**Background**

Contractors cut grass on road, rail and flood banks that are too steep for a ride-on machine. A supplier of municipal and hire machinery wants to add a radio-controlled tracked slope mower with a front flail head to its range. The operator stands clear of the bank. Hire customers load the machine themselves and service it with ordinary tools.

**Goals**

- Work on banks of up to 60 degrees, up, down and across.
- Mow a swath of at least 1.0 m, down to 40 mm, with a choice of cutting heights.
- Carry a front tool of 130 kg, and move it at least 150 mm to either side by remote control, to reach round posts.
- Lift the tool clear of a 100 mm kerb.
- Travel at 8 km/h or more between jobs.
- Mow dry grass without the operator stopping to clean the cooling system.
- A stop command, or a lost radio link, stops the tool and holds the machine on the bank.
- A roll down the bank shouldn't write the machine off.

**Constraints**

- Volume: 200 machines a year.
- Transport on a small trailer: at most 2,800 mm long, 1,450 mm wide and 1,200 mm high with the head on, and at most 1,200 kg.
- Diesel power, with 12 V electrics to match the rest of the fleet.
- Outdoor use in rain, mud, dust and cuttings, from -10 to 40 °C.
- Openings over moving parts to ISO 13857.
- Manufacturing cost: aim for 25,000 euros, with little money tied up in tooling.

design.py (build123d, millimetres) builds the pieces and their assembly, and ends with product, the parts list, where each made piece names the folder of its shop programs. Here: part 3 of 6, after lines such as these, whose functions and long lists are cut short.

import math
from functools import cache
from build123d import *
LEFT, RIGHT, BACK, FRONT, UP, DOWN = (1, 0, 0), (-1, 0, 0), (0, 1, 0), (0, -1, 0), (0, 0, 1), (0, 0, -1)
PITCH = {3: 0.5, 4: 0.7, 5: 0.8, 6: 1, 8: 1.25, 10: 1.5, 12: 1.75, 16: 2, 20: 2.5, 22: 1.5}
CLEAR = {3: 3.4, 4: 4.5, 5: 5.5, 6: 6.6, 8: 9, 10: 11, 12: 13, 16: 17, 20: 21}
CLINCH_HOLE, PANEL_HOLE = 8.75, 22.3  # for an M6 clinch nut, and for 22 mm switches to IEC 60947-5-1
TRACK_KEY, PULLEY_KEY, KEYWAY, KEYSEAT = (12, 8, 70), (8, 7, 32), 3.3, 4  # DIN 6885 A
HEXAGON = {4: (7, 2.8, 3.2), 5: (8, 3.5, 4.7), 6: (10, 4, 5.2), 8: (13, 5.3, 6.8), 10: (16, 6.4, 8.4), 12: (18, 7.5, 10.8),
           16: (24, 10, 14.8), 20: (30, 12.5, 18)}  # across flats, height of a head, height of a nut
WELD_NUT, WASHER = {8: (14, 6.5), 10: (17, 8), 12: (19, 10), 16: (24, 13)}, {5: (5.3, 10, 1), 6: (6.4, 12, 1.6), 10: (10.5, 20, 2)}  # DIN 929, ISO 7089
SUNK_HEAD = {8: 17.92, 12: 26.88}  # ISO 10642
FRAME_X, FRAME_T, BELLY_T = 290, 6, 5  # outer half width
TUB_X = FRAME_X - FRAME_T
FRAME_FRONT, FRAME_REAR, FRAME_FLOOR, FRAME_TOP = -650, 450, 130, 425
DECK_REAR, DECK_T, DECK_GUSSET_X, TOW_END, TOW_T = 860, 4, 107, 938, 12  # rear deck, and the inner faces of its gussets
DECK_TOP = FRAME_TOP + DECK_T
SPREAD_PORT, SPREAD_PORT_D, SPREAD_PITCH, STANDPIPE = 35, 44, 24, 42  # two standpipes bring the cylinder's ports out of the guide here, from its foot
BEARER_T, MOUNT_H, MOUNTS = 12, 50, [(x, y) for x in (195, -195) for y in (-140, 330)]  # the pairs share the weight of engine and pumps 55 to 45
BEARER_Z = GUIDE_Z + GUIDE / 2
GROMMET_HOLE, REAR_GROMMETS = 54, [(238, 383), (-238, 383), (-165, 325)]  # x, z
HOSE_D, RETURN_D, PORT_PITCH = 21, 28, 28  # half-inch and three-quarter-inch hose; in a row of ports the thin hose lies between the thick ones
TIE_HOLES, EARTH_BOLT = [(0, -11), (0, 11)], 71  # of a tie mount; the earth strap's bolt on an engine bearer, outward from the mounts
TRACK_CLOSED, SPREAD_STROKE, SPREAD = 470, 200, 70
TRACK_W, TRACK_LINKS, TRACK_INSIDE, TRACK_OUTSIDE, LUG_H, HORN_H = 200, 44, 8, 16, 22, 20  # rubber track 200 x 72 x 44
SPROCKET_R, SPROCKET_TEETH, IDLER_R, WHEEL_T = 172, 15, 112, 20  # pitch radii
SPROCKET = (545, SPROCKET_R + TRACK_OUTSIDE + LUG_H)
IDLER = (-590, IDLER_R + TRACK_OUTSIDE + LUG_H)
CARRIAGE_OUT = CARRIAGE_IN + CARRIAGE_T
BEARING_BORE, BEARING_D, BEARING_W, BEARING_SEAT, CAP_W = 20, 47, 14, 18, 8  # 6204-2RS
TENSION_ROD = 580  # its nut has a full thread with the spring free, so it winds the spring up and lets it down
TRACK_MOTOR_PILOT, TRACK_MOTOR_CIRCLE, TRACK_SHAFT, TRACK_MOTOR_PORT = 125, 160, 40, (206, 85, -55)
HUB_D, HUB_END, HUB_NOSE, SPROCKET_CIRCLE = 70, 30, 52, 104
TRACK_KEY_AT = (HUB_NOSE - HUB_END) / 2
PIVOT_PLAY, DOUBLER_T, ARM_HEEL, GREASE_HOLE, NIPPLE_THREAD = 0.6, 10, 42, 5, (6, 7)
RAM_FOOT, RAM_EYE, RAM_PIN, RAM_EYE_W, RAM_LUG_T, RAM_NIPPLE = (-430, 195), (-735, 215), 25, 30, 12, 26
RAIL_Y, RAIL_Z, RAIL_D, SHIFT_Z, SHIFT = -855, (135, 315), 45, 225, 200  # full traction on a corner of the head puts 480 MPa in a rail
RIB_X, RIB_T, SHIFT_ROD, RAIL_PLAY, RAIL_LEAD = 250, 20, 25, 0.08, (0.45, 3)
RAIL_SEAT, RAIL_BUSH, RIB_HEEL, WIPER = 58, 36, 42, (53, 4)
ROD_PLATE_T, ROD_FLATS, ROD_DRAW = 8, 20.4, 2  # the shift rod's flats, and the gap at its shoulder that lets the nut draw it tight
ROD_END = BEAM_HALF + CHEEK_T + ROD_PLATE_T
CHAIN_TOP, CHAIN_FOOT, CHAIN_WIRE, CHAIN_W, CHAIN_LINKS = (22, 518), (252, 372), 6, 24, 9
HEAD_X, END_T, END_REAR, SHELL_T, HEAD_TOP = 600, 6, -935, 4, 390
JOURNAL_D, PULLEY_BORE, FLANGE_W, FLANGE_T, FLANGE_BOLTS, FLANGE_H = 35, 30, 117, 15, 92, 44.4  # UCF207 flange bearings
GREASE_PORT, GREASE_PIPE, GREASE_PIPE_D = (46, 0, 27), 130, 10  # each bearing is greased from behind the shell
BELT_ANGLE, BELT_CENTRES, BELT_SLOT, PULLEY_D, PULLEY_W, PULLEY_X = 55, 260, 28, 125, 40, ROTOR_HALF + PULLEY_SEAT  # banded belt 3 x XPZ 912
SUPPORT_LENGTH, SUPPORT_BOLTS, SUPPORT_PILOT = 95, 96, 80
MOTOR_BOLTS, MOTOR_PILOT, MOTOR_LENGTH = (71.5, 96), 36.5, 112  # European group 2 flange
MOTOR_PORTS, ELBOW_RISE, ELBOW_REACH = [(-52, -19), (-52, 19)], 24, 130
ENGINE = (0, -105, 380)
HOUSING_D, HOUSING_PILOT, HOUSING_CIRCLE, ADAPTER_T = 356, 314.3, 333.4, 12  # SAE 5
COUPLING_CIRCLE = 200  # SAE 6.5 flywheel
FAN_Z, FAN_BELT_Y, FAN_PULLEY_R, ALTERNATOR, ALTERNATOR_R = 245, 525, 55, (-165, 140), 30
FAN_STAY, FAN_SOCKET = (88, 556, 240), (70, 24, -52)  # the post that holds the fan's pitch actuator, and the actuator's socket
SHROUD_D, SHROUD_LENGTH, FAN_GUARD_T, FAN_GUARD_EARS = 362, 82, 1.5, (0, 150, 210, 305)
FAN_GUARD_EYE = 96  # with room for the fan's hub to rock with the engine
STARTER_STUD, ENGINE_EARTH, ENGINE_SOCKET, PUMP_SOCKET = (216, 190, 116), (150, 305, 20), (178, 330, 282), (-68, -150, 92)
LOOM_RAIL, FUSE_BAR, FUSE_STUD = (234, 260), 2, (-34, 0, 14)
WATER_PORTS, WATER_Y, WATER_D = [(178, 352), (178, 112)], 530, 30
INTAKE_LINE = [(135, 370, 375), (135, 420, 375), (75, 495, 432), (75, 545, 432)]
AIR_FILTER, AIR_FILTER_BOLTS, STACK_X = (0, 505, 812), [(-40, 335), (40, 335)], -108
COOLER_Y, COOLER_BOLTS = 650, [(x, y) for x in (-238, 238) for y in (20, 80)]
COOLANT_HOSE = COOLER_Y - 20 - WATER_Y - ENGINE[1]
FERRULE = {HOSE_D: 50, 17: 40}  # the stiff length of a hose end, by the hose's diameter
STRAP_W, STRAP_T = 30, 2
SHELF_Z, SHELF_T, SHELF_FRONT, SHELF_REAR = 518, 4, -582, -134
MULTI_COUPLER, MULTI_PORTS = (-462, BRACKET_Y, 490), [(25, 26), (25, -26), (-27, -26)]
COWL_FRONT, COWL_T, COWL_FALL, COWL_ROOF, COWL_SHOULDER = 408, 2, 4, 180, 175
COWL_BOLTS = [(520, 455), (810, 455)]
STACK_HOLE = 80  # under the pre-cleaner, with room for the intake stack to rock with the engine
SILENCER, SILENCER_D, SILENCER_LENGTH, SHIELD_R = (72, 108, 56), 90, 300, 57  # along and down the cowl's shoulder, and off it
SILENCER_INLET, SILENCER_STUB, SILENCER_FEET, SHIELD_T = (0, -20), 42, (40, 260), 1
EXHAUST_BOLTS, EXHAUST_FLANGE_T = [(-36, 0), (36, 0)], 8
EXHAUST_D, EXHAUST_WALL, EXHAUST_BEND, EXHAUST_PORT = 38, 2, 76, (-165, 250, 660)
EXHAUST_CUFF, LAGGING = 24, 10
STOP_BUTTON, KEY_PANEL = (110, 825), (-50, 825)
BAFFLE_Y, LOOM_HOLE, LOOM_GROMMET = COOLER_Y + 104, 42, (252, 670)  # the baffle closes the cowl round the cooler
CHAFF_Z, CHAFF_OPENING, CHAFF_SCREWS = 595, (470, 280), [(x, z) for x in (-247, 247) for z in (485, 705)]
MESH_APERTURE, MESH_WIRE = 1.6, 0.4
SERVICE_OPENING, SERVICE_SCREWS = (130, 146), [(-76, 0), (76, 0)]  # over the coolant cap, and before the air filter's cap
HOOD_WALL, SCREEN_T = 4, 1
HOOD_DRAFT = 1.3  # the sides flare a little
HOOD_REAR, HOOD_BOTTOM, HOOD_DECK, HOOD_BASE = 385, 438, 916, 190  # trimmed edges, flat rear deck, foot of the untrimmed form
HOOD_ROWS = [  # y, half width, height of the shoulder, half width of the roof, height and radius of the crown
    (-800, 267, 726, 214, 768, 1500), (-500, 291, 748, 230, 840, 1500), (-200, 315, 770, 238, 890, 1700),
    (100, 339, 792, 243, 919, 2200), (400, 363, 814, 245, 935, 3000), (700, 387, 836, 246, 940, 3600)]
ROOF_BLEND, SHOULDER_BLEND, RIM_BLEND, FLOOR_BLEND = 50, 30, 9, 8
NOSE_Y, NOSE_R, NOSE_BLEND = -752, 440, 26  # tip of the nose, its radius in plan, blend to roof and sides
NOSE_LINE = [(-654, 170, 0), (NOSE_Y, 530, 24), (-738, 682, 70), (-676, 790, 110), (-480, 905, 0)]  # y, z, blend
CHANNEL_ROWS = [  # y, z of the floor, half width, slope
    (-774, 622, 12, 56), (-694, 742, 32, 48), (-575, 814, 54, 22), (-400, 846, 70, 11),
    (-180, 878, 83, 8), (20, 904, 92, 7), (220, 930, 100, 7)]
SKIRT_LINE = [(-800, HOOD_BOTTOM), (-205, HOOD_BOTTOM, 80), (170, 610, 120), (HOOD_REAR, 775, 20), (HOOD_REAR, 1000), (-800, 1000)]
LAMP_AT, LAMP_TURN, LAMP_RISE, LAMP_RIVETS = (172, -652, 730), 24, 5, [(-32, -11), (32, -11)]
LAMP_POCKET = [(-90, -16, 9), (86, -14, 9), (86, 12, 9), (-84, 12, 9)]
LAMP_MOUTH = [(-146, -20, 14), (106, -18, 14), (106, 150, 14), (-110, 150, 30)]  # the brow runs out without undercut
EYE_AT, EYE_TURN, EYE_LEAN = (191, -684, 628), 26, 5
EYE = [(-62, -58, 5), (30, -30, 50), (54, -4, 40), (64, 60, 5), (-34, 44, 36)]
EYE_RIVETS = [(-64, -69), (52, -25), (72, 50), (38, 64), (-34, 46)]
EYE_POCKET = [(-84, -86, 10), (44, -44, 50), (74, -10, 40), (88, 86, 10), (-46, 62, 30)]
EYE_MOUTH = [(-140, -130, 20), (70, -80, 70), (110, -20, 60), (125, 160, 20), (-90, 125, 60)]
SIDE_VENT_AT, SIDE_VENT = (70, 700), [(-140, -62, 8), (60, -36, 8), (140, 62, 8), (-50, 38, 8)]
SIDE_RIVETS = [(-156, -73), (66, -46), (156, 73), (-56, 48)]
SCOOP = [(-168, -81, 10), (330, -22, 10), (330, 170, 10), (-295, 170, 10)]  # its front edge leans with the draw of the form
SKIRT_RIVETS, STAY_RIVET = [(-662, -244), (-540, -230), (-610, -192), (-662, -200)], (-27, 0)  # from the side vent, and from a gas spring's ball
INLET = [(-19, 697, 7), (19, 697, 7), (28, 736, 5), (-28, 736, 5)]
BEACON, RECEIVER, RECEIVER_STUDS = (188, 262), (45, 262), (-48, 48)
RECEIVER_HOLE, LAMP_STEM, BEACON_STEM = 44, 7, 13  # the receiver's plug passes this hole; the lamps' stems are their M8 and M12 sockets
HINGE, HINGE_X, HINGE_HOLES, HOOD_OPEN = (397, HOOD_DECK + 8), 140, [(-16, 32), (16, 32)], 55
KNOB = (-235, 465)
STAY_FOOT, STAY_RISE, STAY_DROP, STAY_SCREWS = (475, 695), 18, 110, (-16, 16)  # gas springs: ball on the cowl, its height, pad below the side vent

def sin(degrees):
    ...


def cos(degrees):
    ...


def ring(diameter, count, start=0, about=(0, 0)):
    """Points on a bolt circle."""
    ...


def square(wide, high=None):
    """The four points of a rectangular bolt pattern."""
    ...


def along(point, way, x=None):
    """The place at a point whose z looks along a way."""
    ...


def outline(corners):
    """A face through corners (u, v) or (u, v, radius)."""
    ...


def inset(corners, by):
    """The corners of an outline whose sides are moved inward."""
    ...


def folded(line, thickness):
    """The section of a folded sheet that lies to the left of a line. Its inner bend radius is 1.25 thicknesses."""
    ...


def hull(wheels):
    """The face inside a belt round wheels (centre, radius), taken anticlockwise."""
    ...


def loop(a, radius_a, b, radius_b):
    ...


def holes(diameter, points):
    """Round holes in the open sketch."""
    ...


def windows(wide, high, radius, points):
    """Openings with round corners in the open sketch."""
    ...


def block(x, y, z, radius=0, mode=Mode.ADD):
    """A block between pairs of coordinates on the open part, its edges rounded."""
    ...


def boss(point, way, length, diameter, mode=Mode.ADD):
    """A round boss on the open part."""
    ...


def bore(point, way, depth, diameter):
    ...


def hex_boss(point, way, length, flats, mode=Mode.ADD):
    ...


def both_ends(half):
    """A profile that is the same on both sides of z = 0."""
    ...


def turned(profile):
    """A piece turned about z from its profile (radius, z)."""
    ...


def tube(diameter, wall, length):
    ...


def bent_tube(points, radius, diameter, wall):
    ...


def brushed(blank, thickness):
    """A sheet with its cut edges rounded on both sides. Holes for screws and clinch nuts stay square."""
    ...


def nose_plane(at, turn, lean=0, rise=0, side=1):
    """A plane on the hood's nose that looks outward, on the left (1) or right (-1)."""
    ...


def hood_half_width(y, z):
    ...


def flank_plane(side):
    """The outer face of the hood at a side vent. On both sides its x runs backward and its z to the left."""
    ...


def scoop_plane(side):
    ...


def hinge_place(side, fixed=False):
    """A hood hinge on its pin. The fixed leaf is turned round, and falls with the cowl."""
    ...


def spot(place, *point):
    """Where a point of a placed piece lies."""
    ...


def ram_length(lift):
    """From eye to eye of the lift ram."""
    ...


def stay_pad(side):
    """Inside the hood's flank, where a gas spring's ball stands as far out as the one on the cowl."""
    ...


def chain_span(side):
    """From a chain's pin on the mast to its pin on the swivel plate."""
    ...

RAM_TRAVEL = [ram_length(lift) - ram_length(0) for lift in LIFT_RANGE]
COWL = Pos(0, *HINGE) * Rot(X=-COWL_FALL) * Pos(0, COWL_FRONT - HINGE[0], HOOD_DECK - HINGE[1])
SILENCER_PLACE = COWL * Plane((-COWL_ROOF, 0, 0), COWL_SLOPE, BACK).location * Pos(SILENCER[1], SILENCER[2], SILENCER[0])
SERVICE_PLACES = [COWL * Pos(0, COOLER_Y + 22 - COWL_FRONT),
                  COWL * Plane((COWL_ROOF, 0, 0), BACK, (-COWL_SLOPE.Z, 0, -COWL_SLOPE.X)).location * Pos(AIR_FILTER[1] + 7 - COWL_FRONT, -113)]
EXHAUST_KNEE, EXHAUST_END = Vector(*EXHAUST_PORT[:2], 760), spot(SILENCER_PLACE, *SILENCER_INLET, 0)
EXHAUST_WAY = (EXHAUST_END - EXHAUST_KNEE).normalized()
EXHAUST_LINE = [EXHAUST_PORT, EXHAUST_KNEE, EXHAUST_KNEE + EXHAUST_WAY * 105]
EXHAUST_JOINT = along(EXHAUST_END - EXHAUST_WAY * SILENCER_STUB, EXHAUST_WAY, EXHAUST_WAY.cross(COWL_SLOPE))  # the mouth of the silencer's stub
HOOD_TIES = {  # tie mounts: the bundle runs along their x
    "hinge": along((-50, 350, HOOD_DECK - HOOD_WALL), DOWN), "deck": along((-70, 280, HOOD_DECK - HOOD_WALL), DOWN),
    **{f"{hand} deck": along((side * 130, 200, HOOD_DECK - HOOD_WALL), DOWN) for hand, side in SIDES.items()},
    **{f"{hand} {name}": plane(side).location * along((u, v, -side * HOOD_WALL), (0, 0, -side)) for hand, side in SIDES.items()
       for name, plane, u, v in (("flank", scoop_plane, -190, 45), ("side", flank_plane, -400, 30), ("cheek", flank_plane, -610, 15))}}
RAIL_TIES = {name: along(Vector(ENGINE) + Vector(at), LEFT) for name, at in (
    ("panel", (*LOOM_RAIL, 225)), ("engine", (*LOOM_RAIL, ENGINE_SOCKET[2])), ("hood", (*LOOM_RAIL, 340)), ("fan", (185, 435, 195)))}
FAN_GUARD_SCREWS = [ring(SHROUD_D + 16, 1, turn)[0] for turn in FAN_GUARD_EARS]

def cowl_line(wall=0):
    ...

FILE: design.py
def rear_cowl_blank():
    with BuildPart() as cowl:
        with BuildSketch(Plane(COWL * Plane.XZ.location)):
            add(folded(cowl_line(), COWL_T))
        extrude(amount=-520)
        with BuildSketch(Plane.YZ):
            add(outline([(445, DECK_TOP + 6), (DECK_REAR + 4, DECK_TOP + 6), (DECK_REAR + 4, 950), (COWL_FRONT, 950), (COWL_FRONT, 600, 50)]))
            holes(CLEAR[8], COWL_BOLTS)
            holes(CLINCH_HOLE, [(STAY_FOOT[0], STAY_FOOT[1] + v) for v in STAY_SCREWS])
            windows(120, 8, 3.9, [(570, 520 + 20 * k) for k in range(9)])
        extrude(amount=FRAME_X + 1, both=True, mode=Mode.INTERSECT)
        with Locations(COWL * Pos(STACK_X, AIR_FILTER[1] - COWL_FRONT)):
            Cylinder(STACK_HOLE / 2, 10, mode=Mode.SUBTRACT)
        with Locations(*(hinge_place(side, True) * Pos(u, -v, -8) for side in (1, -1) for u, v in HINGE_HOLES)):
            Cylinder(CLINCH_HOLE / 2, 10, mode=Mode.SUBTRACT)
        with Locations(*(SILENCER_PLACE * along((x, -SILENCER[2], z), BACK) for x in (-66, 66) for z in SILENCER_FEET)):
            Cylinder(CLINCH_HOLE / 2, 10, mode=Mode.SUBTRACT)
        with BuildSketch(SILENCER_PLACE * along((0, -SILENCER[2], -SILENCER[0]), BACK)):
            RectangleRounded(100, 170, 30)  # the exhaust comes out here
        extrude(amount=-COWL_T, mode=Mode.SUBTRACT)
        with BuildSketch(*SERVICE_PLACES):
            RectangleRounded(*SERVICE_OPENING, 30)
            with Locations(*SERVICE_SCREWS):
                Circle(CLINCH_HOLE / 2)
        extrude(amount=-COWL_T, mode=Mode.SUBTRACT)
    return cowl.part


def make_rear_cowl():
    return brushed(rear_cowl_blank(), COWL_T)


def cowl_section(y):
    """The corners of an upright sheet that fills the cowl."""
    fall = (y - COWL.position.Y) * sin(COWL_FALL) / cos(COWL_FALL)
    return [(x, max(COWL.position.Z - fall + z / cos(COWL_FALL), DECK_TOP + 6), 4) for x, z in cowl_line(COWL_T)]


def rear_grille_blank():
    with BuildPart() as grille:
        with BuildSketch(Plane.XZ):
            add(outline(cowl_section(DECK_REAR)))
            windows(*CHAFF_OPENING, 10, [(0, CHAFF_Z)])
            holes(PANEL_HOLE, [STOP_BUTTON])
            windows(130.4, 60.4, 4, [KEY_PANEL])
            holes(CLINCH_HOLE, [*CHAFF_SCREWS, *((KEY_PANEL[0] + x, KEY_PANEL[1]) for x in (-77, 77))])
        extrude(amount=COWL_T)
    return grille.part


def make_rear_grille():
    return brushed(rear_grille_blank(), COWL_T)


def make_chaff_screen():
    """The frame of the mesh through which the fan draws all its air. It comes off without tools, to blow out the cooler's dirty face."""
    wide, high = CHAFF_OPENING
    with BuildPart() as sheet:
        with BuildSketch(Plane.XZ):
            with Locations((0, CHAFF_Z)):
                RectangleRounded(wide + 46, high + 20, 10)
            windows(142, 122, 8, [(150 * i, CHAFF_Z + 65 * k) for i in (-1, 0, 1) for k in (-1, 1)])
            holes(CLEAR[6], CHAFF_SCREWS)
        extrude(amount=-COWL_T)
    return sheet.part

def make_fan_guard():
    """Shuts the mouth of the shroud. Its slots are 6 wide, for which ISO 13857 asks 10 to the blades. At rest there are 20, as the engine rocks."""
    rim, eye, pitch = SHROUD_D / 2, FAN_GUARD_EYE // 2, 8
    with BuildPart() as guard:
        with BuildSketch(Plane.XZ):
            Circle(rim)
            with Locations(*FAN_GUARD_SCREWS):
                Circle(11)
            holes(CLEAR[6], FAN_GUARD_SCREWS)
            holes(2 * eye, [(0, 0)])
            for r in range(eye + 7, int(rim) - 8, pitch):
                spoke = math.degrees(6 / r)
                for turn in range(0, 360, 60):
                    SlotArc(Edge.make_circle(r, start_angle=turn + spoke, end_angle=turn + 60 - spoke), 6, mode=Mode.SUBTRACT)
        extrude(amount=FAN_GUARD_T)
    return guard.part


def make_cooler_baffle():
    _, *edge, _ = cowl_section(BAFFLE_Y)
    leg = [(FRAME_X - COWL_T, FRAME_TOP + 50), (FRAME_X - 10, FRAME_TOP + 50), (FRAME_X - 10, DECK_TOP + 3, 4), (200, DECK_TOP + 3, 4), (200, DECK_TOP + 358, 10)]
    with BuildPart() as baffle:
        with BuildSketch(Plane.XZ):
            add(outline([*edge, *((-x, *rest) for x, *rest in leg), *reversed(leg)]))
            holes(LOOM_HOLE, [LOOM_GROMMET])
        extrude(amount=COWL_T)
    return baffle.part


def make_service_cover():
    with BuildPart() as cover:
        with BuildSketch():
            RectangleRounded(SERVICE_OPENING[0] + 44, SERVICE_OPENING[1] + 20, 16)
            holes(CLEAR[6], SERVICE_SCREWS)
        extrude(amount=COWL_T)
    return cover.part


def make_exhaust_pipe():
    return bent_tube(EXHAUST_LINE, EXHAUST_BEND, EXHAUST_D, EXHAUST_WALL)


def exhaust_oval():
    near, far = EXHAUST_BOLTS
    return hull([(far, 11), ((0, 4), 24), (near, 11), ((0, -4), 24)])


def make_exhaust_flange():
    with BuildPart() as flange:
        with BuildSketch():
            add(exhaust_oval())
            holes(EXHAUST_D + 0.2, [(0, 0)])
            holes(CLEAR[8], EXHAUST_BOLTS)
        extrude(amount=EXHAUST_FLANGE_T)
    return flange.part


def make_heat_shield():
    """A perforated half shell over the silencer, whose axis is z."""
    with BuildPart() as shield:
        with BuildSketch():
            Circle(SHIELD_R + SHIELD_T)
            Circle(SHIELD_R, mode=Mode.SUBTRACT)
            Rectangle(200, 100, align=(Align.CENTER, Align.MAX), mode=Mode.SUBTRACT)
            with Locations((SHIELD_R + SHIELD_T / 2, 0), (-SHIELD_R - SHIELD_T / 2, 0)):
                Rectangle(SHIELD_T, 15, align=(Align.CENTER, Align.MAX))
        extrude(amount=SILENCER_LENGTH)
        with Locations(*(Rot(Z=turn) * along((0, SHIELD_R, 24 + 28 * k), BACK) for turn in (-70, -46, -22, 22, 46, 70) for k in range(10))):
            Cylinder(6, 8, mode=Mode.SUBTRACT)  # brushed, and drawn with square edges
        for z in SILENCER_FEET:
            bore((0, 0, z), BACK, 70, CLEAR[6])
    return shield.part


# ======== Hood


def hood_section(row, wall):
    y, half, shoulder, roof, crown, crown_r = row
    edge = crown - crown_r + math.sqrt(crown_r**2 - roof**2)
    peak = shoulder + (edge - shoulder) * half / (half - roof)
    foot = half + (shoulder - HOOD_BASE) * sin(HOOD_DRAFT)
    with BuildSketch() as section:
        add(outline(inset([(-foot, HOOD_BASE), (foot, HOOD_BASE), (half, shoulder, SHOULDER_BLEND), (0, peak), (-half, shoulder, SHOULDER_BLEND)], wall)))
        with Locations((0, crown - crown_r)):
            Circle(crown_r - wall, mode=Mode.INTERSECT)
        fillet(section.vertices().sort_by(Axis.Y)[-2:], ROOF_BLEND - wall)
    return Plane.XZ.offset(-y) * section.face()


def pocket(plane, floor, mouth, depth, wall):
    """A recess that widens from its floor; with a wall, the same recess as the inside of the hood has it."""
    with BuildPart() as recess:
        loft([plane.offset(FLOOR_BLEND) * outline(floor), plane.offset(FLOOR_BLEND + depth) * outline(mouth)], ruled=True)
        offset(amount=FLOOR_BLEND + wall, kind=Kind.ARC)
    return recess.part


@cache
def hood_body(wall):
    """The outer form of the hood, or with a wall the room inside it."""
    axis_y = NOSE_Y + NOSE_R
    with BuildPart() as ahead:
        with BuildSketch(Plane(Pos(0, axis_y, 0) * Rot(Z=-80) * Pos(0, -axis_y, 0) * Plane.YZ.location)):
            add(outline(inset([*NOSE_LINE, (NOSE_LINE[-1][0], 1100), (-1100, 1100), (-1100, NOSE_LINE[0][1])], -wall)))
        revolve(axis=Axis((0, axis_y, 0), UP), revolution_arc=160)
    channel = [Plane((0, y, z), LEFT, (0, -cos(slope), -sin(slope))) * outline(inset([(-half, 0, 10), (half, 0, 10), (half + 42, 34), (-half - 42, 34)], -wall))
               for y, z, half, slope in CHANNEL_ROWS]
    sections = [hood_section(row, wall) for row in HOOD_ROWS]
    with BuildPart() as groove:
        loft(channel)
    deck = Solid.make_box(800, 800, 100, Plane((-400, -200, HOOD_DECK - wall)))
    deck = deck.fillet(90, deck.edges().filter_by(Axis.X).group_by(Axis.Z)[0])
    recesses = [pocket(nose_plane(EYE_AT, EYE_TURN, EYE_LEAN), EYE_POCKET, EYE_MOUTH, 28, wall),
                pocket(nose_plane(LAMP_AT, LAMP_TURN, rise=LAMP_RISE), LAMP_POCKET, LAMP_MOUTH, 55, wall), pocket(scoop_plane(1), SCOOP, SCOOP, 10, wall)]
    with BuildPart() as form:
        loft(sections)
        add(ahead.part, mode=Mode.SUBTRACT)
        nose = [e for f in form.faces() if f.geom_type in (GeomType.CONE, GeomType.TORUS, GeomType.REVOLUTION) for e in f.edges()]
        fillet([e for e in nose if nose.count(e) == 1 and e.center().Z > HOOD_BASE + 1], NOSE_BLEND - wall)
        for recess in (groove.part, deck, *recesses, *(r.mirror(Plane.YZ) for r in recesses)):
            skins, before = (form.part.shell(), recess.shell()), set(form.edges())
            add(recess, mode=Mode.SUBTRACT)
            fillet([e for e in form.edges() if e not in before and all(skin.distance_to(e @ 0.5) < 1e-3 for skin in skins)], RIM_BLEND - wall)
    return form.part


def hood_holes():
    """Place (looking outward) and diameter of each drilled hole."""
    found = [(Pos(RECEIVER[0] + u, RECEIVER[1], HOOD_DECK), d) for u, d in ((0, RECEIVER_HOLE), *((u, CLEAR[5]) for u in RECEIVER_STUDS))]
    found += [(HOOD_TIES["hinge"] * along((*p, -HOOD_WALL), DOWN), 4.2) for p in TIE_HOLES]
    for side in (1, -1):
        lamp, eye = nose_plane(LAMP_AT, LAMP_TURN, rise=LAMP_RISE, side=side), nose_plane(EYE_AT, EYE_TURN, EYE_LEAN, side=side)
        found += [(lamp.location, 9), *((lamp.location * Pos(u, v), 4.2) for u, v in LAMP_RIVETS)]
        found += [(eye.location * Pos(side * u, v), 4.2) for u, v in EYE_RIVETS]
        for plane, rivets in ((scoop_plane(side), SIDE_RIVETS), (flank_plane(side), SKIRT_RIVETS)):
            found += [(plane.location * along((u, v, 0), (0, 0, side)), 4.2) for u, v in rivets]
        found.append((stay_pad(side) * along((*STAY_RIVET, -HOOD_WALL), DOWN), 4.2))
        found += [(hinge_place(side) * Pos(u, -v, -8), CLEAR[6]) for u, v in HINGE_HOLES]
        found += [(Pos(side * BEACON[0], BEACON[1], HOOD_DECK), CLEAR[12]), (along((side * hood_half_width(*KNOB), *KNOB), (side, 0, 0)), CLEAR[8])]
    return found


def eye_from_ahead(side):
    """An eye vent as x, z and corner radius: the way the cutter meets it."""
    plane = nose_plane(EYE_AT, EYE_TURN, EYE_LEAN)
    return [(side * round(p.X), round(p.Z), r) for u, v, r in EYE for p in [plane.from_local_coords((u, v))]]


def make_hood():
    outer, inner = hood_body(0), hood_body(HOOD_WALL)
    with BuildPart() as hood:
        add(outer)
        add(inner, mode=Mode.SUBTRACT)
        with BuildSketch(Plane.YZ.offset(-400)):
            add(outline(SKIRT_LINE))
            with Locations(SIDE_VENT_AT):
                add(outline(SIDE_VENT), mode=Mode.SUBTRACT)
        extrude(amount=800, mode=Mode.INTERSECT)
        with BuildSketch(Plane.XZ.offset(630)):
            add([outline(INLET), outline(eye_from_ahead(1)), outline(eye_from_ahead(-1))])
        extrude(amount=130, mode=Mode.SUBTRACT)
        add([Solid.make_cylinder(d / 2, 12, Plane(place).offset(-8)) for place, d in hood_holes()], mode=Mode.SUBTRACT)
    return hood.part


def screen(vent, rivets, pitch):
    """A perforated sheet behind a vent, with a rivet at each corner."""
    field = outline(inset([c[:2] for c in vent], 3))
    grid = [(pitch * (i + j % 2 / 2), pitch * j * 0.87) for j in range(-12, 13) for i in range(-20, 21)]
    with BuildPart() as sheet:
        with BuildSketch():
            add(outline([(u, v, 7) for u, v, _ in inset(rivets, -7)]))
            holes(4.2, rivets)
            holes(5, [p for p in grid if field.is_inside(p)])  # brushed, and drawn with square edges
        extrude(amount=SCREEN_T / 2, both=True)
    return sheet.part


def make_eye_screen():
    return screen(EYE, EYE_RIVETS, 10)


def make_side_screen():
    return screen(SIDE_VENT, SIDE_RIVETS, 12)


def make_skirt_plate():
    """Backs the front corner of the hood's skirt, by which the hood is lifted."""
    with BuildPart() as plate:
        with BuildSketch():
            add(outline([(u, v, 7) for u, v, _ in inset(SKIRT_RIVETS, -7)]))
            holes(4.2, SKIRT_RIVETS)
        extrude(amount=SCREEN_T / 2, both=True)
    return plate.part


def make_inlet_baffle():
    """Stands behind the hood's air inlet and keeps cuttings off the tanks."""
    with BuildPart() as baffle:
        with BuildSketch(Plane.YZ):
            add(folded([(-660, 745), (-690, 660), (SHELF_FRONT - 8, SHELF_Z - SHELF_T - STRAP_T), (SHELF_FRONT + 30, SHELF_Z - SHELF_T - STRAP_T)], STRAP_T))
        extrude(amount=48, both=True)
    return baffle.part


# ======== Standard parts


def make_hex_bolt(d, length):
    flats, head, _ = HEXAGON[d]
    with BuildPart() as bolt:
        hex_boss((0, 0, 0), UP, head, flats)
        boss((0, 0, 0), DOWN, length, d)
    return bolt.part


def make_button_screw(d, length):
    r, high, key = {3: (2.85, 1.65, 2), 4: (3.8, 2.2, 2.5), 6: (5.25, 3.3, 4), 10: (8.75, 5.5, 6)}[d]
    with BuildPart() as screw:
        add(turned([(0, -length), (d / 2, -length), (d / 2, 0), (r, 0), (r, 0.15 * high), (0.9 * r, 0.4 * high), (0.45 * r, high), (0, high)]))
        hex_boss((0, 0, high), DOWN, high / 2, key, Mode.SUBTRACT)
    return screw.part


def make_cap_screw(d, length):
    with BuildPart() as screw:
        boss((0, 0, 0), UP, d, HEXAGON[d][0])
        boss((0, 0, 0), DOWN, length, d)
        hex_boss((0, 0, d), DOWN, d / 2, 0.75 * d, Mode.SUBTRACT)
    return screw.part


def make_set_screw(d, length):
    with BuildPart() as screw:
        add(turned([(0, -length), (d / 2 - 0.6, -length), (d / 2, 0.6 - length), (d / 2, 0), (0, 0)]))
        hex_boss((0, 0, 0), DOWN, d / 3, d / 2, Mode.SUBTRACT)
    return screw.part


def make_nut(d, high=None):
    flats, _, usual = HEXAGON[d]
    with BuildPart() as nut:
        hex_boss((0, 0, 0), UP, high or usual, flats)
        bore((0, 0, 0), UP, usual, d)
    return nut.part


def make_lock_nut(d):
    flats, _, high = HEXAGON[d]
    with BuildPart() as nut:
        hex_boss((0, 0, 0), UP, high, flats)
        boss((0, 0, high), UP, 0.3 * d, 0.88 * flats)
        bore((0, 0, 0), UP, 2 * high, d)
    return nut.part


def make_sunk_screw(d, length):
    with BuildPart() as screw:
        add(turned([(0, -length), (d / 2, -length), (d / 2, (d - SUNK_HEAD[d]) / 2), (SUNK_HEAD[d] / 2, 0), (0, 0)]))
        hex_boss((0, 0, 0), DOWN, 3 * d / 8, {8: 5, 12: 8}[d], Mode.SUBTRACT)
    return screw.part


def make_washer(d):
    hole, outside, thickness = WASHER[d]
    return tube(outside, (outside - hole) / 2, thickness)


def make_clinch_nut():
    return turned([(3, -0.9), (CLINCH_HOLE / 2, -0.9), (CLINCH_HOLE / 2, 0), (5.55, 0), (5.55, 4), (3, 4)])


def make_rivet(grip):
    return turned([(0, -grip - 2.4), (2.4, -grip - 1.6), (3.5, -grip), (2, -grip), (2, 0), (3.5, 0), (2.4, 1.6), (0, 2.4)])


def make_tapping_screw(length):
    return turned([(0, -length), (1.45, 2.3 - length), (1.45, 0), (2.75, 0), (2.75, 1.4), (1.8, 2.4), (0, 2.4)])


def make_tension_rod():
    return turned([(0, -TENSION_ROD), (10, -TENSION_ROD), (10, 0), (0, 0)])


def make_inner_ring():
    return tube(28.6, 4.3, BEARING_W)


def make_outer_ring():
    return tube(BEARING_D, 9.1, BEARING_W)


def make_key(wide, high, length):
    """DIN 6885 A, along z, standing on x = 0."""
    with BuildPart() as key:
        with BuildSketch(Plane.YZ):
            SlotOverall(length, wide, rotation=90)
        extrude(amount=high)
    return key.part



threads = {}


def thread(piece, male, point, way, length, d, pitch=None):
    """A stud or a tapped hole on the open part, noted for the parts list."""
    boss(point, way, length, d, Mode.ADD if male else Mode.SUBTRACT)
    threads.setdefault(piece, []).append({"male": male, "d": d, "pitch": pitch or PITCH[d], "from": point, "to": Vector(point) + Vector(way) * length})


def nipples(point, way, count=1, row=LEFT, pitch=PORT_PITCH, flats=19):
    """A row of hose nipples, 14 long."""
    for k in range(count):
        at = Vector(point) + Vector(row) * pitch * (k - (count - 1) / 2)
        boss(at, way, 14, 0.8 * flats)
        hex_boss(at + Vector(way) * 4, way, 8, flats)


def hose_start(point, way, hose):
    """Where a hose leaves its ferrule, and which way."""
    way = Vector(way).normalized()
    return Vector(point) + way * (14 + FERRULE[hose]), way


def hose_end(point, way, hose):
    """A nipple on the open part, with the swivel nut and the ferrule of its hose."""
    start, way = hose_start(point, way, hose)
    boss(point, way, 14 + FERRULE[hose], hose - 4)
    hex_boss(Vector(point) + way * 6, way, 16, hose + 4)
    boss(start, -way, FERRULE[hose] - 14, hose + 4)


def make_weld_nut(d):
    flats, high = WELD_NUT[d]
    with BuildPart() as nut:
        hex_boss((0, 0, 0), UP, high, flats)
        thread(f"Weld nut M{d}", False, (0, 0, 0), UP, high, d)
    return nut.part


def make_flail_bolt():
    with BuildPart() as bolt:
        add(make_hex_bolt(12, 50))
        thread("Flail bolt", True, (0, 0, -50), DOWN, 20, 12)
    return bolt.part


def make_grease_nipple():
    with BuildPart() as nipple:
        hex_boss((0, 0, 0), UP, 3, 7)
        add(turned([(0, 3), (2.4, 3), (2.4, 6), (3.25, 7.5, 1), (2, 10), (0, 10)]))
        thread("Grease nipple", True, (0, 0, 0), DOWN, 5.5, NIPPLE_THREAD[0])
    return nipple.part


def track_stations(shift):
    """Places on the track's pitch line, one a link: y runs along the track and z outward."""
    span = Vector(IDLER) - Vector(SPROCKET)
    run = -span.X
    fall = 2 * math.degrees(math.atan((SPROCKET_R - IDLER_R) / run))
    rear, front = math.radians(180 + fall) * SPROCKET_R, math.radians(180 - fall) * IDLER_R
    for k in range(TRACK_LINKS):
        s = (k + shift) * (rear + front + 2 * run) / TRACK_LINKS
        centre, radius, start, arc, s = (SPROCKET, SPROCKET_R, 180, rear, s) if s < rear + run else (IDLER, IDLER_R, fall, front, s - rear - run)
        yield Pos(0, *centre) * Rot(X=start + math.degrees(min(s, arc) / radius)) * Pos(0, -max(s - arc, 0), radius)


def make_rubber_track():
    half = TRACK_W / 2
    with BuildPart() as lug:
        with BuildSketch(Plane.XY.offset(TRACK_OUTSIDE - 4)):
            add(outline([(14, -22), (46, -22), (60, -14), (half - 1, -14), (half - 1, 22), (54, 22), (40, 14), (14, 14)]))
        with BuildSketch(Plane.XY.offset(TRACK_OUTSIDE + LUG_H)):
            add(outline([(19, -14), (45, -14), (59, -6), (half - 6, -6), (half - 6, 14), (55, 14), (41, 6), (19, 6)]))
        loft(ruled=True)
    with BuildPart() as horn:
        with BuildSketch(Plane.YZ):
            add(outline([(-15, 2 - TRACK_INSIDE), (-7, -TRACK_INSIDE - HORN_H), (7, -TRACK_INSIDE - HORN_H), (15, 2 - TRACK_INSIDE)]))
        extrude(amount=6.5, both=True)
    with BuildPart() as track:
        with BuildSketch(Plane.YZ):
            add(loop(SPROCKET, SPROCKET_R + TRACK_OUTSIDE, IDLER, IDLER_R + TRACK_OUTSIDE))
            add(loop(SPROCKET, SPROCKET_R - TRACK_INSIDE, IDLER, IDLER_R - TRACK_INSIDE), mode=Mode.SUBTRACT)
        extrude(amount=half, both=True)
        add([place * Pos(-12, -19, -16) * Solid.make_box(24, 38, 36) for place in track_stations(0)], mode=Mode.SUBTRACT)
        add([*(place * Pos(x, 0) * horn.part for place in track_stations(0.5) for x in (-20, 20)),
             *(place * lug.part for place in track_stations(0.25)), *(place * Rot(Z=180) * lug.part for place in track_stations(0.75))])
        block((-half, half), (-900, 900), (-10, 0), mode=Mode.SUBTRACT)
    return track.part


def track_motor(piece, side):
    """The shaft points along +z from the flange at z = 0, y is backward, and the ports lie low."""
    reach, back, drop = TRACK_MOTOR_PORT
    with BuildPart() as motor:
        with BuildSketch():
            RectangleRounded(146, 146, 18)
        extrude(amount=-20)
        add(turned([(0, -250), (56, -250), (62, -244), (62, -150), (58, -150), (58, -110), (66, -110), (66, 0), (TRACK_MOTOR_PILOT / 2, 0), (TRACK_MOTOR_PILOT / 2, 9), (60, 11), (38, 11), (34, 24), (0, 24)]))
        block((-side * drop - 20, -side * drop + 20), (0, back - 14), (-reach - 42, -reach + 42), 3)
        nipples((-side * drop, back - 14, -reach), BACK, 3, UP)
        for x, y in ring(90, 7):
            hex_boss((x, y, -250), DOWN, 6, 14)
        for x, y in ring(TRACK_MOTOR_CIRCLE, 4, 45):
            thread(piece, False, (x, y, 0), DOWN, 20, 12)
        bore((0, 0, 24), DOWN, 100, 50.1)
    return motor.part


def make_left_track_motor():
    return track_motor("Left track motor", 1)


def make_right_track_motor():
    return track_motor("Right track motor", -1)


def make_track_motor_shaft():
    seat, end = CARRIAGE_OUT - HUB_END, CARRIAGE_OUT + HUB_NOSE - 1
    with BuildPart() as shaft:
        add(turned([(0, -75.9), (25, -75.9), (25, seat), (TRACK_SHAFT / 2, seat), (TRACK_SHAFT / 2, end - 1), (TRACK_SHAFT / 2 - 1, end), (0, end)]))
        add(Pos(TRACK_SHAFT / 2 - 5, 0, CARRIAGE_OUT + TRACK_KEY_AT) * make_key(*TRACK_KEY), mode=Mode.SUBTRACT)
        thread("Track motor shaft", False, (0, 0, end), DOWN, 36, 16)
    return shaft.part


def make_spread_barrel():
    with BuildPart() as barrel:
        block((0, 60), (-25, 25), (-25, 20), 3)
        boss((60, 0, 0), LEFT, SPREAD_STROKE + 60, 49)
        for end in (1, -1):
            thread("Spread barrel", False, (SPREAD_PORT + end * SPREAD_PITCH / 2, 0, 20), DOWN, 11, 12, 1.5)
        bore((60, 0, 0), LEFT, SPREAD_STROKE + 30, 40)
        bore((60, 0, 0), LEFT, SPREAD_STROKE + 60, 25.1)
        thread("Spread barrel", False, (0, 0, 0), LEFT, 28, 16)
    return barrel.part


def make_standpipe():
    with BuildPart() as pipe:
        boss((0, 0, 0), UP, STANDPIPE - 14, 16)
        nipples((0, 0, STANDPIPE - 14), UP)
        thread("Standpipe", True, (0, 0, 0), DOWN, 9, 12, 1.5)
    return pipe.part


def make_spread_rod():
    length = TUB_X + TRACK_CLOSED - CARRIAGE_OUT - 60
    with BuildPart() as ram:
        boss((0, 0, 0), LEFT, 30, 39.9)
        boss((0, 0, 0), LEFT, length, 25)
        hex_boss((length, 0, 0), RIGHT, 40, 32)
        thread("Spread rod", False, (length, 0, 0), RIGHT, 28, 12)
    return ram.part


def greased_eye(piece, y):
    """The pad for a grease nipple on a cylinder's bushed eye, on the open part."""
    boss((0, y, RAM_NIPPLE), DOWN, 8, 12)
    thread(piece, False, (0, y, RAM_NIPPLE), DOWN, NIPPLE_THREAD[1], NIPPLE_THREAD[0])


def make_lift_barrel():
    with BuildPart() as barrel:
        boss((-RAM_EYE_W / 2, 0, 0), LEFT, RAM_EYE_W, 50)
        block((-13, 13), (-36, 0), (-20, 20))
        boss((0, -34, 0), FRONT, 160, 60)
        block((-36, 0), (-92, -48), (-12, 12), 2)
        nipples((-36, -70, 0), RIGHT, 2, BACK, 18, 14)
        bore((-RAM_EYE_W, 0, 0), LEFT, 2 * RAM_EYE_W, RAM_PIN)
        bore((0, -75 - RAM_TRAVEL[0], 0), FRONT, RAM_TRAVEL[1] - RAM_TRAVEL[0] + 30, 50)
        bore((0, -100, 0), FRONT, 100, 30.1)
        greased_eye("Lift barrel", 0)
    return barrel.part


def make_lift_rod():
    with BuildPart() as ram:
        boss((0, -75, 0), FRONT, 30, 49.9)
        boss((0, -75, 0), FRONT, ram_length(0) - 105, 30)
        block((-13, 13), (-ram_length(0), 32 - ram_length(0)), (-16, 16))
        boss((-RAM_EYE_W / 2, -ram_length(0), 0), LEFT, RAM_EYE_W, 48)
        bore((-RAM_EYE_W, -ram_length(0), 0), LEFT, 2 * RAM_EYE_W, RAM_PIN)
        greased_eye("Lift rod", -ram_length(0))
    return ram.part


def make_shift_barrel():
    return turned(both_ends([(20, SHIFT + 15), (SHIFT_ROD / 2 + 0.05, SHIFT + 15), (SHIFT_ROD / 2 + 0.05, RIB_X - 0.25), (26, RIB_X - 0.25), (27, RIB_X - 1), (27, RIB_X - 30), (25, RIB_X - 30)]))


def make_shift_rod():
    """Oil comes in through the head of the rod, so that the hoses needn't follow the shift. Its nut preloads it with 20 kN."""
    cheek = ROD_END - ROD_PLATE_T - ROD_DRAW
    with BuildPart() as ram:
        boss((-cheek, 0, 0), LEFT, cheek + ROD_END, SHIFT_ROD)
        with BuildSketch(Plane.YZ.offset(cheek)):
            Circle(SHIFT_ROD)
            Rectangle(ROD_FLATS, ROD_FLATS, mode=Mode.SUBTRACT)
        extrude(amount=ROD_END - cheek, mode=Mode.SUBTRACT)
        boss((-15, 0, 0), LEFT, 30, 39.9)
        block((ROD_END, ROD_END + 48), (-20, 20), (-20, 20), 2)
        nipples((ROD_END + 28, 0, 20), UP, 2, BACK, 18, 14)
        thread("Shift rod", True, (-cheek, 0, 0), RIGHT, 44, 20)
    return ram.part


def make_rail_wiper():
    (outside, wide), lip = WIPER, (RAIL_D - RAIL_PLAY) / 2
    return turned([(lip + 1.5, 0), (outside / 2, 0), (outside / 2, wide), (lip, wide), (lip, wide - 1)])


def chain(side):
    """Nine links from the mast (the origin) toward +x. Where its bolts are nearer than its length, it sags."""
    length, chord, gap = chain_span(1).length, chain_span(side).length, CHAIN_W - 2 * CHAIN_WIRE + 0.6
    straight = (length - (CHAIN_LINKS - 1) * gap) / CHAIN_LINKS
    steps = [gap if k % 2 else straight for k in range(2 * CHAIN_LINKS - 1)]
    kink = min((k / 500 for k in range(4000)), key=lambda a: abs(sum(s * cos(a * (k + 1 - CHAIN_LINKS)) for k, s in enumerate(steps)) - chord))
    with BuildPart() as link:
        path = loop((0, 0), (CHAIN_W - CHAIN_WIRE) / 2, (straight, 0), (CHAIN_W - CHAIN_WIRE) / 2).outer_wire()
        with BuildSketch(Plane(path @ 0, z_dir=path % 0)):
            Circle(CHAIN_WIRE / 2)
        sweep(path=path)
    place = Rot(Z=side * kink * (1 - CHAIN_LINKS))
    with BuildPart() as links:
        for k, step in enumerate(steps):
            if k % 2 == 0:
                add(place * Rot(X=45 * k) * link.part)
            place = place * Pos(step, 0) * Rot(Z=side * kink)
    return links.part


def make_taut_chain():
    return chain(1)


def make_slack_chain():
    return chain(-1)


def make_bearing_housing():
    with BuildPart() as housing:
        with BuildSketch():
            RectangleRounded(FLANGE_W, FLANGE_W, 12)
            holes(14, square(FLANGE_BOLTS))
        extrude(amount=FLANGE_T)
        add(turned([(0, FLANGE_T), (48, FLANGE_T), (44, 34), (0, 34)]))
        bore(GREASE_PORT, LEFT, 4, 12)
        boss(GREASE_PORT, RIGHT, 6, 12)
        bore(GREASE_PORT, RIGHT, 24, 3)
        thread("Bearing housing", False, GREASE_PORT, RIGHT, NIPPLE_THREAD[1], NIPPLE_THREAD[0])
        bore((0, 0, 0), UP, 34, 48.1)
    return housing.part


def make_grease_pipe():
    size, depth = NIPPLE_THREAD
    with BuildPart() as pipe:
        boss((0, 0, 0), UP, GREASE_PIPE, GREASE_PIPE_D)
        hex_boss((0, 0, GREASE_PIPE), DOWN, 7, 11)
        thread("Grease pipe", True, (0, 0, 0), DOWN, 5.5, size)
        thread("Grease pipe", False, (0, 0, GREASE_PIPE), DOWN, depth, size)
        bore((0, 0, -depth), UP, GREASE_PIPE + depth, 2.5)
    return pipe.part


def make_bearing_insert():
    with BuildPart() as insert:
        add(tube(48, (48 - JOURNAL_D) / 2, FLANGE_H - 1))
        for x, y in ring(2, 3)[:2]:
            thread("Bearing insert", False, (24 * x, 24 * y, FLANGE_H - 6), (-x, -y, 0), 7, 6)
    return insert.part


def make_pulley():
    r = PULLEY_D / 2 + 2
    grooves = [p for z in (8, 20, 32) for p in ((r, z - 5), (r - 11, z - 2), (r - 11, z + 2), (r, z + 5))]
    with BuildPart() as pulley:
        add(turned([(PULLEY_BORE / 2, 0), (r, 0), *grooves, (r, PULLEY_W), (46, PULLEY_W), (46, 26), (32, 26), (32, PULLEY_W), (PULLEY_BORE / 2, PULLEY_W)]))
        block((0, PULLEY_BORE / 2 + KEYWAY), (-4, 4), (0, PULLEY_W), mode=Mode.SUBTRACT)
        thread("Pulley", False, (-r, 0, PULLEY_W / 2), LEFT, r - PULLEY_BORE / 2 + 1, 8)
    return pulley.part


def make_drive_belt():
    r = PULLEY_D / 2 + 2
    with BuildPart() as belt:
        for z, wide, inner, outer in ((20, 36, r, r + 2), *((z, 5, r - 8, r + 1) for z in (8, 20, 32))):
            with BuildSketch(Plane.XY.offset(z)):
                add(loop((0, 0), outer, (BELT_CENTRES, 0), outer))
                add(loop((0, 0), inner, (BELT_CENTRES, 0), inner), mode=Mode.SUBTRACT)
            extrude(amount=wide / 2, both=True)
    return belt.part


def make_motor_support():
    up_belt = Vector(0, cos(BELT_ANGLE), sin(BELT_ANGLE))
    with BuildPart() as support:
        with BuildSketch(Plane.YZ):
            RectangleRounded(124, 124, 16, rotation=BELT_ANGLE)
        extrude(amount=-22)
        add(Rot(Y=-90) * turned([(0, 22), (49, 22), (49, 30), (55, 42, 10), (55, SUPPORT_LENGTH - 14), (0, SUPPORT_LENGTH - 14)]))
        with BuildSketch(Plane.YZ.offset(-SUPPORT_LENGTH)):
            RectangleRounded(94, 118, 12)
        extrude(amount=14)
        boss((0, 0, 0), LEFT, END_T + 2, SUPPORT_PILOT)
        hex_boss((-58, 0, 50), UP, 14, 22)  # breather
        boss((-58, 0, 64), UP, 8, 26)
        for y, z in ring(SUPPORT_BOLTS / cos(45), 4, BELT_ANGLE - 45):
            thread("Motor support", False, (0, y, z), RIGHT, 21, 10)
        for y, z in square(*MOTOR_BOLTS):
            thread("Motor support", False, (-SUPPORT_LENGTH, y, z), LEFT, 14, 8)
        thread("Motor support", False, Vector(-13, 0, 0) + up_belt * 62, -up_belt, 34, 8)
        bore((END_T + 2, 0, 0), RIGHT, 110, 40.1)
    return support.part


def make_support_shaft():
    seat = PULLEY_X - HEAD_X
    with BuildPart() as shaft:
        add(turned([(0, -60), (9, -60), (9, -86), (20, -86), (20, seat), (PULLEY_BORE / 2, seat), (PULLEY_BORE / 2, seat + PULLEY_W), (0, seat + PULLEY_W)]))
        add(Pos(PULLEY_BORE / 2 - KEYSEAT, 0, seat + PULLEY_W / 2) * make_key(*PULLEY_KEY), mode=Mode.SUBTRACT)
    return shaft.part


def make_tool_motor():
    with BuildPart() as motor:
        with BuildSketch(Plane.YZ):
            RectangleRounded(90, 114, 10)
            holes(CLEAR[8], square(*MOTOR_BOLTS))
        extrude(amount=-18)
        with BuildSketch(Plane.YZ.offset(-18)):
            Rectangle(88, 80)
            chamfer(vertices(), 10)
        extrude(amount=-70)
        block((-MOTOR_LENGTH, -88), (-42, 42), (-39, 39), 5)
        for y, z in square(56, 52):
            hex_boss((-MOTOR_LENGTH, y, z), RIGHT, 8, 15)
        boss((-MOTOR_LENGTH, 0, 14), RIGHT, 60, 15)  # case drain
        hex_boss((-MOTOR_LENGTH - 20, 0, 14), RIGHT, 22, 20)
        boss((0, 0, 0), LEFT, 5, MOTOR_PILOT)
        for x, y in MOTOR_PORTS:
            thread("Tool motor", False, (x, y, 40), DOWN, 14, 22, 1.5)
        bore((5, 0, 0), RIGHT, 60, 18.1)
    return motor.part


def make_tool_motor_shaft():
    return turned([(0, -54.9), (9, -54.9), (9, 35), (0, 35)])


def make_hose_elbow():
    with BuildPart() as elbow:
        hex_boss((0, 0, 0), UP, 8, 27)
        block((-22, 15), (-14, 14), (8, ELBOW_RISE + 15), 7)
        boss((0, 0, ELBOW_RISE), RIGHT, ELBOW_REACH, 21)
        hex_boss((-26, 0, ELBOW_RISE), RIGHT, 22, 30)
        hex_boss((-56, 0, ELBOW_RISE), RIGHT, 12, 24)
        boss((-ELBOW_REACH, 0, ELBOW_RISE), LEFT, 50, 28)
        thread("Hose elbow", True, (0, 0, 0), DOWN, 12, 22, 1.5)
    return elbow.part


def make_multi_coupler():
    with BuildPart() as coupler:
        with BuildSketch(Plane.XZ):
            RectangleRounded(110, 122, 4)
            holes(CLEAR[8], square(84, 100))
            holes(26, [(-24, 24)])  # the fourth place is empty
        extrude(amount=28)
        for side in (1, -1):
            with BuildSketch(Plane.YZ.offset(side * 55)):
                add(outline([(-30, -20, 8), (-4, -20, 8), (0, 55, 20), (56, 96, 10), (40, 116, 10), (-30, 66, 20)]))
            extrude(amount=side * 6)
        boss((-55, 40, 99), LEFT, 110, 18)
        for x, z in MULTI_PORTS:
            boss((x, -28, z), FRONT, 30, 34)
            hex_boss((x, -58, z), FRONT, 16, 27)
            boss((x, -74, z), FRONT, 26, 24)
        boss((0, 0, 0), BACK, 16, 75)
        nipples((0, 16, 0), BACK, 3, UP)
    return coupler.part


def make_quick_coupler():
    with BuildPart() as coupler:
        hex_boss((0, 0, 0), UP, 10, 30)
        add(turned([(0, 10), (14, 10), (14, 18), (17, 18), (17, 44), (15, 46), (15, 58), (13, 60), (0, 60)]))
        thread("Quick coupler", True, (0, 0, 0), DOWN, 30, 20, 1.5)
    return coupler.part

def make_engine():
    foot = BEARER_Z + BEARER_T + MOUNT_H - ENGINE[2]
    exhaust = Vector(EXHAUST_PORT) - Vector(ENGINE)
    with BuildPart() as engine:
        boss((0, 0, 0), BACK, 100, HOUSING_D)
        block((-105, 105), (95, 500), (-65, 165), 10)  # crankcase
        block((-92, 92), (135, 500), (150, 240), 10)  # cylinders
        block((-102, 102), (135, 500), (235, 315), 8)  # head
        block((-68, 68), (150, 486), (300, 385), 22)  # rocker cover
        boss((0, 210, 385), UP, 18, 46)
        block((-56, 56), (470, 500), (305, 355), 3)
        block((-116, 116), (110, 495), (-135, -55), 12)  # sump, deep for slopes
        block((-104, 104), (118, 295), (-215, -110), 18)
        for x, y in MOUNTS:
            y, side = y - ENGINE[1], math.copysign(1, x)
            if y > 0:
                block(sorted((side * 100, side * 225)), (y - 32, y + 32), (foot, foot + 10))
                with BuildSketch(Plane.XZ.offset(-y)):
                    add(outline([(side * 100, foot + 5), (side * 172, foot + 5), (side * 100, foot + 75)]))
            else:  # these feet reach forward from the pads of the flywheel housing
                block(sorted((side * 150, side * 225)), (25, 90), (foot, foot + 45))
                block(sorted((side * 168, side * 225)), (y - 32, 90), (foot, foot + 10))
                with BuildSketch(Plane.YZ.offset(side * 220)):
                    add(outline([(y - 20, foot + 5), (30, foot + 5), (30, foot + 45)]))
            extrude(amount=5, both=True)
            bore((x, y, foot), UP, 10, CLEAR[10])
        boss((150, 90, 68), BACK, 180, 80)  # starter and its solenoid
        boss((186, 90, 116), BACK, 130, 48)
        block((186, STARTER_STUD[0]), *((v - 11, v + 11) for v in STARTER_STUD[1:]))
        thread("Engine", True, STARTER_STUD, LEFT, 14, 8)
        boss((100, *ENGINE_EARTH[1:]), LEFT, ENGINE_EARTH[0] - 100, 24)
        thread("Engine", True, ENGINE_EARTH, LEFT, 14, 8)
        boss((100, 390, 55), LEFT, 92, 72)  # oil filter
        block((85, 185), (300, 465), (140, 228), 10)  # injection pump
        block((95, 165), (150, 400), (255, 310), 12)  # intake manifold
        block((160, ENGINE_SOCKET[0]), (ENGINE_SOCKET[1] - 22, ENGINE_SOCKET[1] + 22), (ENGINE_SOCKET[2] - 12, ENGINE_SOCKET[2] + 12))
        block((108, 162), (310, 368), (290, 402), 18)
        boss((135, 360, 375), BACK, 35, 44)
        boss((192, 205, 185), UP, 85, 64)  # fuel filter
        block((160, 222), (175, 235), (266, 292), 4)
        nipples((195, 175, 279), FRONT, 2, pitch=18, flats=12)
        for (x, z), root in zip(WATER_PORTS, (295, 112)):
            way = Vector(x - 80, 0, z - root)
            boss((80, 482, root), way, way.length, 28)
            boss((x, 464, z), BACK, WATER_Y + 25 - 464, WATER_D)
        block((-175, -95), (160, 440), (222, 272), 16)  # exhaust manifold
        boss(exhaust, DOWN, 35, 52)
        extrude(Pos(exhaust) * exhaust_oval(), -14)
        bore(exhaust, DOWN, 30, EXHAUST_D - 2 * EXHAUST_WALL)
        for x, y in EXHAUST_BOLTS:
            thread("Engine", False, exhaust + Vector(x, y), DOWN, 14, 8)
        x, y = LOOM_RAIL  # the harnesses are tied to this bracket
        block((x - 6, x), (y - 13, y + 13), (185, 358))
        block((85, x), (y - 13, y + 13), (185, 189))
        for place in RAIL_TIES.values():
            for p in TIE_HOLES:
                thread("Engine", False, spot(place, *p) - Vector(ENGINE), RIGHT, 8, 4)
        boss((ALTERNATOR[0], 380, ALTERNATOR[1]), BACK, 132, 112)
        block((-130, -90), (420, 480), (100, 140))
        boss((0, 495, FAN_Z), BACK, 17, 84)  # water pump
        boss(FAN_STAY, FRONT, 70, 18)
        thread("Engine", False, FAN_STAY, FRONT, 18, 8)
        for x, z in AIR_FILTER_BOLTS:
            thread("Engine", False, (x, 500, z), FRONT, 16, 8)
        add(along((0, 0, 0), BACK) * turned([(0, 0), (HOUSING_PILOT / 2 + 1, 0), (HOUSING_PILOT / 2, 1), (HOUSING_PILOT / 2, 70), (0, 70)]), mode=Mode.SUBTRACT)
        bore((0, 0, 0), BACK, 520, 50.1)
        for x, z in ((0, FAN_Z), ALTERNATOR):
            bore((x, 512, z), FRONT, 50, 20.1)
        for x, z in ring(HOUSING_CIRCLE, 8, 22.5):
            thread("Engine", False, (x, 0, z), BACK, 22, 10)
    return engine.part


def belt_groove(radius):
    return [(radius + 6, -9), (radius + 6, -7), (radius, -4), (radius, 4), (radius + 6, 7), (radius + 6, 9)]


def make_crankshaft():
    with BuildPart() as crank:
        add(turned([(0, 30), (140, 30), (140, 69.9), (25, 69.9), (25, FAN_BELT_Y - 9), *((r, FAN_BELT_Y + z) for r, z in belt_groove(FAN_PULLEY_R)), (0, FAN_BELT_Y + 9)]))
        for x, y in ring(COUPLING_CIRCLE, 6):
            thread("Crankshaft", False, (x, y, 30), UP, 20, 8)
    return crank.part


def make_fan_pulley():
    with BuildPart() as pulley:
        add(turned([(0, -62.9), (10, -62.9), (10, -9), *belt_groove(FAN_PULLEY_R), (24, 9), (24, 25), (0, 25)]))
        thread("Fan pulley", False, (0, 0, 25), DOWN, 24, 20, 1.5)
    return pulley.part


def make_alternator_pulley():
    return turned([(0, -62.9), (10, -62.9), (10, -9), *belt_groove(ALTERNATOR_R), (0, 9)])


def make_fan_belt():
    wheels = [((0, 0), FAN_PULLEY_R), ((0, FAN_Z), FAN_PULLEY_R), (ALTERNATOR, ALTERNATOR_R)]
    with BuildPart() as belt:
        with BuildSketch(Plane.XZ):
            add(hull([(at, r + 6) for at, r in wheels]))
            add(hull(wheels), mode=Mode.SUBTRACT)
        extrude(amount=3.9, both=True)
    return belt.part


def make_fan():
    """Draws forward through the chaff screen and the cooler. With its blades turned over it blows both clean."""
    with BuildPart() as fan:
        add(turned([(0, 0), (24, 0), (24, 118), (55, 136), (55, 186), (45, 192), (0, 192)]))
        for k in range(7):
            with BuildSketch(Rot(Z=360 * k / 7) * Pos(0, 0, 164) * Rot(X=32)):
                add(outline([(48, -16), (166, -38, 10), (166, 38, 10), (48, 16)]))
            extrude(amount=2, both=True)
        thread("Fan", True, (0, 0, 0), DOWN, 20, 20, 1.5)
    return fan.part


def make_fan_actuator():
    """Stands still round the fan's neck, and turns the blades through a thrust bearing."""
    (x, _, z), (face, y, low) = FAN_STAY, FAN_SOCKET
    with BuildPart() as actuator:
        boss((0, 0, 0), BACK, 2 * y, 88)
        block((0, x + 12), (0, 6), (z - FAN_Z - 14, z - FAN_Z + 14))
        block((-20, face), (0, 2 * y), (low - 22, low + 22), 5)
        bore((0, 0, 0), BACK, 2 * y, 48.2)
        bore((x, 0, z - FAN_Z), BACK, 6, CLEAR[8])
    return actuator.part


def make_chaff_mesh():
    """Spot-welded to the screen by its hem. Only the weft is drawn"""
    wide, high = CHAFF_OPENING
    with BuildPart() as mesh:
        with BuildSketch(Plane.XZ):
            RectangleRounded(wide - 4, high - 4, 10)
            with GridLocations(0, MESH_APERTURE + MESH_WIRE, 1, 126):
                Rectangle(wide - 28, MESH_APERTURE, mode=Mode.SUBTRACT)
        extrude(amount=2 * MESH_WIRE)
    return mesh.part


def make_cooler():
    axis = ENGINE[2] - DECK_TOP
    with BuildPart() as cooler:
        with BuildSketch(Plane.XZ):
            add(outline([(-215, 6), (215, 6), (215, 360, 10), (182, 412, 10), (-182, 412, 10), (-215, 360, 10)]))
        extrude(amount=-100)
        with BuildSketch(Plane.XZ.offset(-100)):
            with Locations((0, 195)), GridLocations(16, 0, 24, 1):
                Rectangle(9, 310)
        extrude(amount=100, mode=Mode.SUBTRACT)
        add(along((0, 0, axis + FAN_Z), FRONT) * tube(SHROUD_D, 4, SHROUD_LENGTH))
        for x, z in FAN_GUARD_SCREWS:
            boss((x, -SHROUD_LENGTH, axis + FAN_Z + z), BACK, 12, 20)
            thread("Cooler", False, (x, -SHROUD_LENGTH, axis + FAN_Z + z), BACK, 12, 6)
        boss((0, 50, 412), UP, 18, 48)
        for side in (1, -1):
            block(sorted((side * 200, side * 256)), (0, 100), (0, 8))
        for x, y in COOLER_BOLTS:
            bore((x, y, 0), UP, 8, CLEAR[8])
        for x, z in WATER_PORTS:
            block((x - 24, x + 24), (0, 20), (axis + z - 20, axis + z + 20))
            boss((x, 0, axis + z), FRONT, 45, WATER_D)
        hex_boss((REAR_GROMMETS[2][0], 50, 6), DOWN, 5, 32)
        nipples((-200, 0, 70), FRONT, flats=30)
    return cooler.part


def worm_clip(hose):
    with BuildPart() as clip:
        add(Pos(0, 0, -6) * tube(hose + 1.6, 0.8, 12))
        block((hose / 2 + 0.2, hose / 2 + 10), (-10, 10), (-6.5, 6.5), 2)
        hex_boss((hose / 2 + 5.5, 10, 0), BACK, 6, 7)
    return clip.part


def make_small_worm_clip():
    return worm_clip(38)


def make_large_worm_clip():
    return worm_clip(52)


def make_coolant_hose():
    return tube(WATER_D + 8, 4, COOLANT_HOSE)


def make_intake_hose():
    return bent_tube(INTAKE_LINE, 45, 52, 4)


def make_air_filter():
    pad, low = 500 + ENGINE[1] - AIR_FILTER[1], ENGINE[2] - AIR_FILTER[2]
    with BuildPart() as cleaner:
        add(Rot(Y=90) * turned([(0, 154), (54, 154), (60, 146), (60, 124), (56, 124), (56, -134), (50, -140), (0, -140)]))  # its cap is on the left
        boss((STACK_X, 0, 0), UP, 140, 50)
        boss((INTAKE_LINE[-1][0], 0, 0), FRONT, 90, 44)
        block((-54, 54), (pad, pad + 4), (low + 320, low + 390))
        block((-54, 30), (pad, 0), (low + 386, low + 390))
        for x, z in AIR_FILTER_BOLTS:
            bore((x, pad, low + z), BACK, 4, CLEAR[8])
    return cleaner.part


def make_pre_cleaner():
    return turned([(0, 22), (25, 22), (25, 0), (30, 0), (30, 16), (52, 24), (55, 26), (55, 58, 8), (30, 70, 20), (0, 70)])


def make_exhaust_hose():
    """Along z from the end of the pipe. The rear cuff is slit, so that its clamp closes it."""
    length = (EXHAUST_JOINT.position - EXHAUST_LINE[-1]).length
    with BuildPart() as hose:
        add(Pos(0, 0, -10) * tube(EXHAUST_D + 4, 2, length + 10 + EXHAUST_CUFF))
        add(tube(EXHAUST_D + 2 * LAGGING, LAGGING, length))
        block((-1.5, 1.5), (-EXHAUST_D, EXHAUST_D), (length + 6, length + EXHAUST_CUFF), mode=Mode.SUBTRACT)
    return hose.part


def make_exhaust_lagging():
    return bent_tube([Vector(EXHAUST_PORT) + Vector(0, 0, 32), EXHAUST_KNEE, EXHAUST_LINE[-1] - EXHAUST_WAY * 10], EXHAUST_BEND, EXHAUST_D + 2 * LAGGING, LAGGING)


def make_exhaust_clip():
    r = EXHAUST_D / 2 + 2
    with BuildPart() as clamp:
        add(Pos(0, 0, 4) * tube(2 * r + 2, 1, EXHAUST_CUFF - 4))
        for y in (-12, 12):
            boss((r + 4.5, y, 4), UP, EXHAUST_CUFF - 4, 14)
        boss((r + 6, -24, EXHAUST_CUFF / 2 + 2), BACK, 46, 8)
        hex_boss((r + 6, 22, EXHAUST_CUFF / 2 + 2), BACK, 5, 13)
    return clamp.part
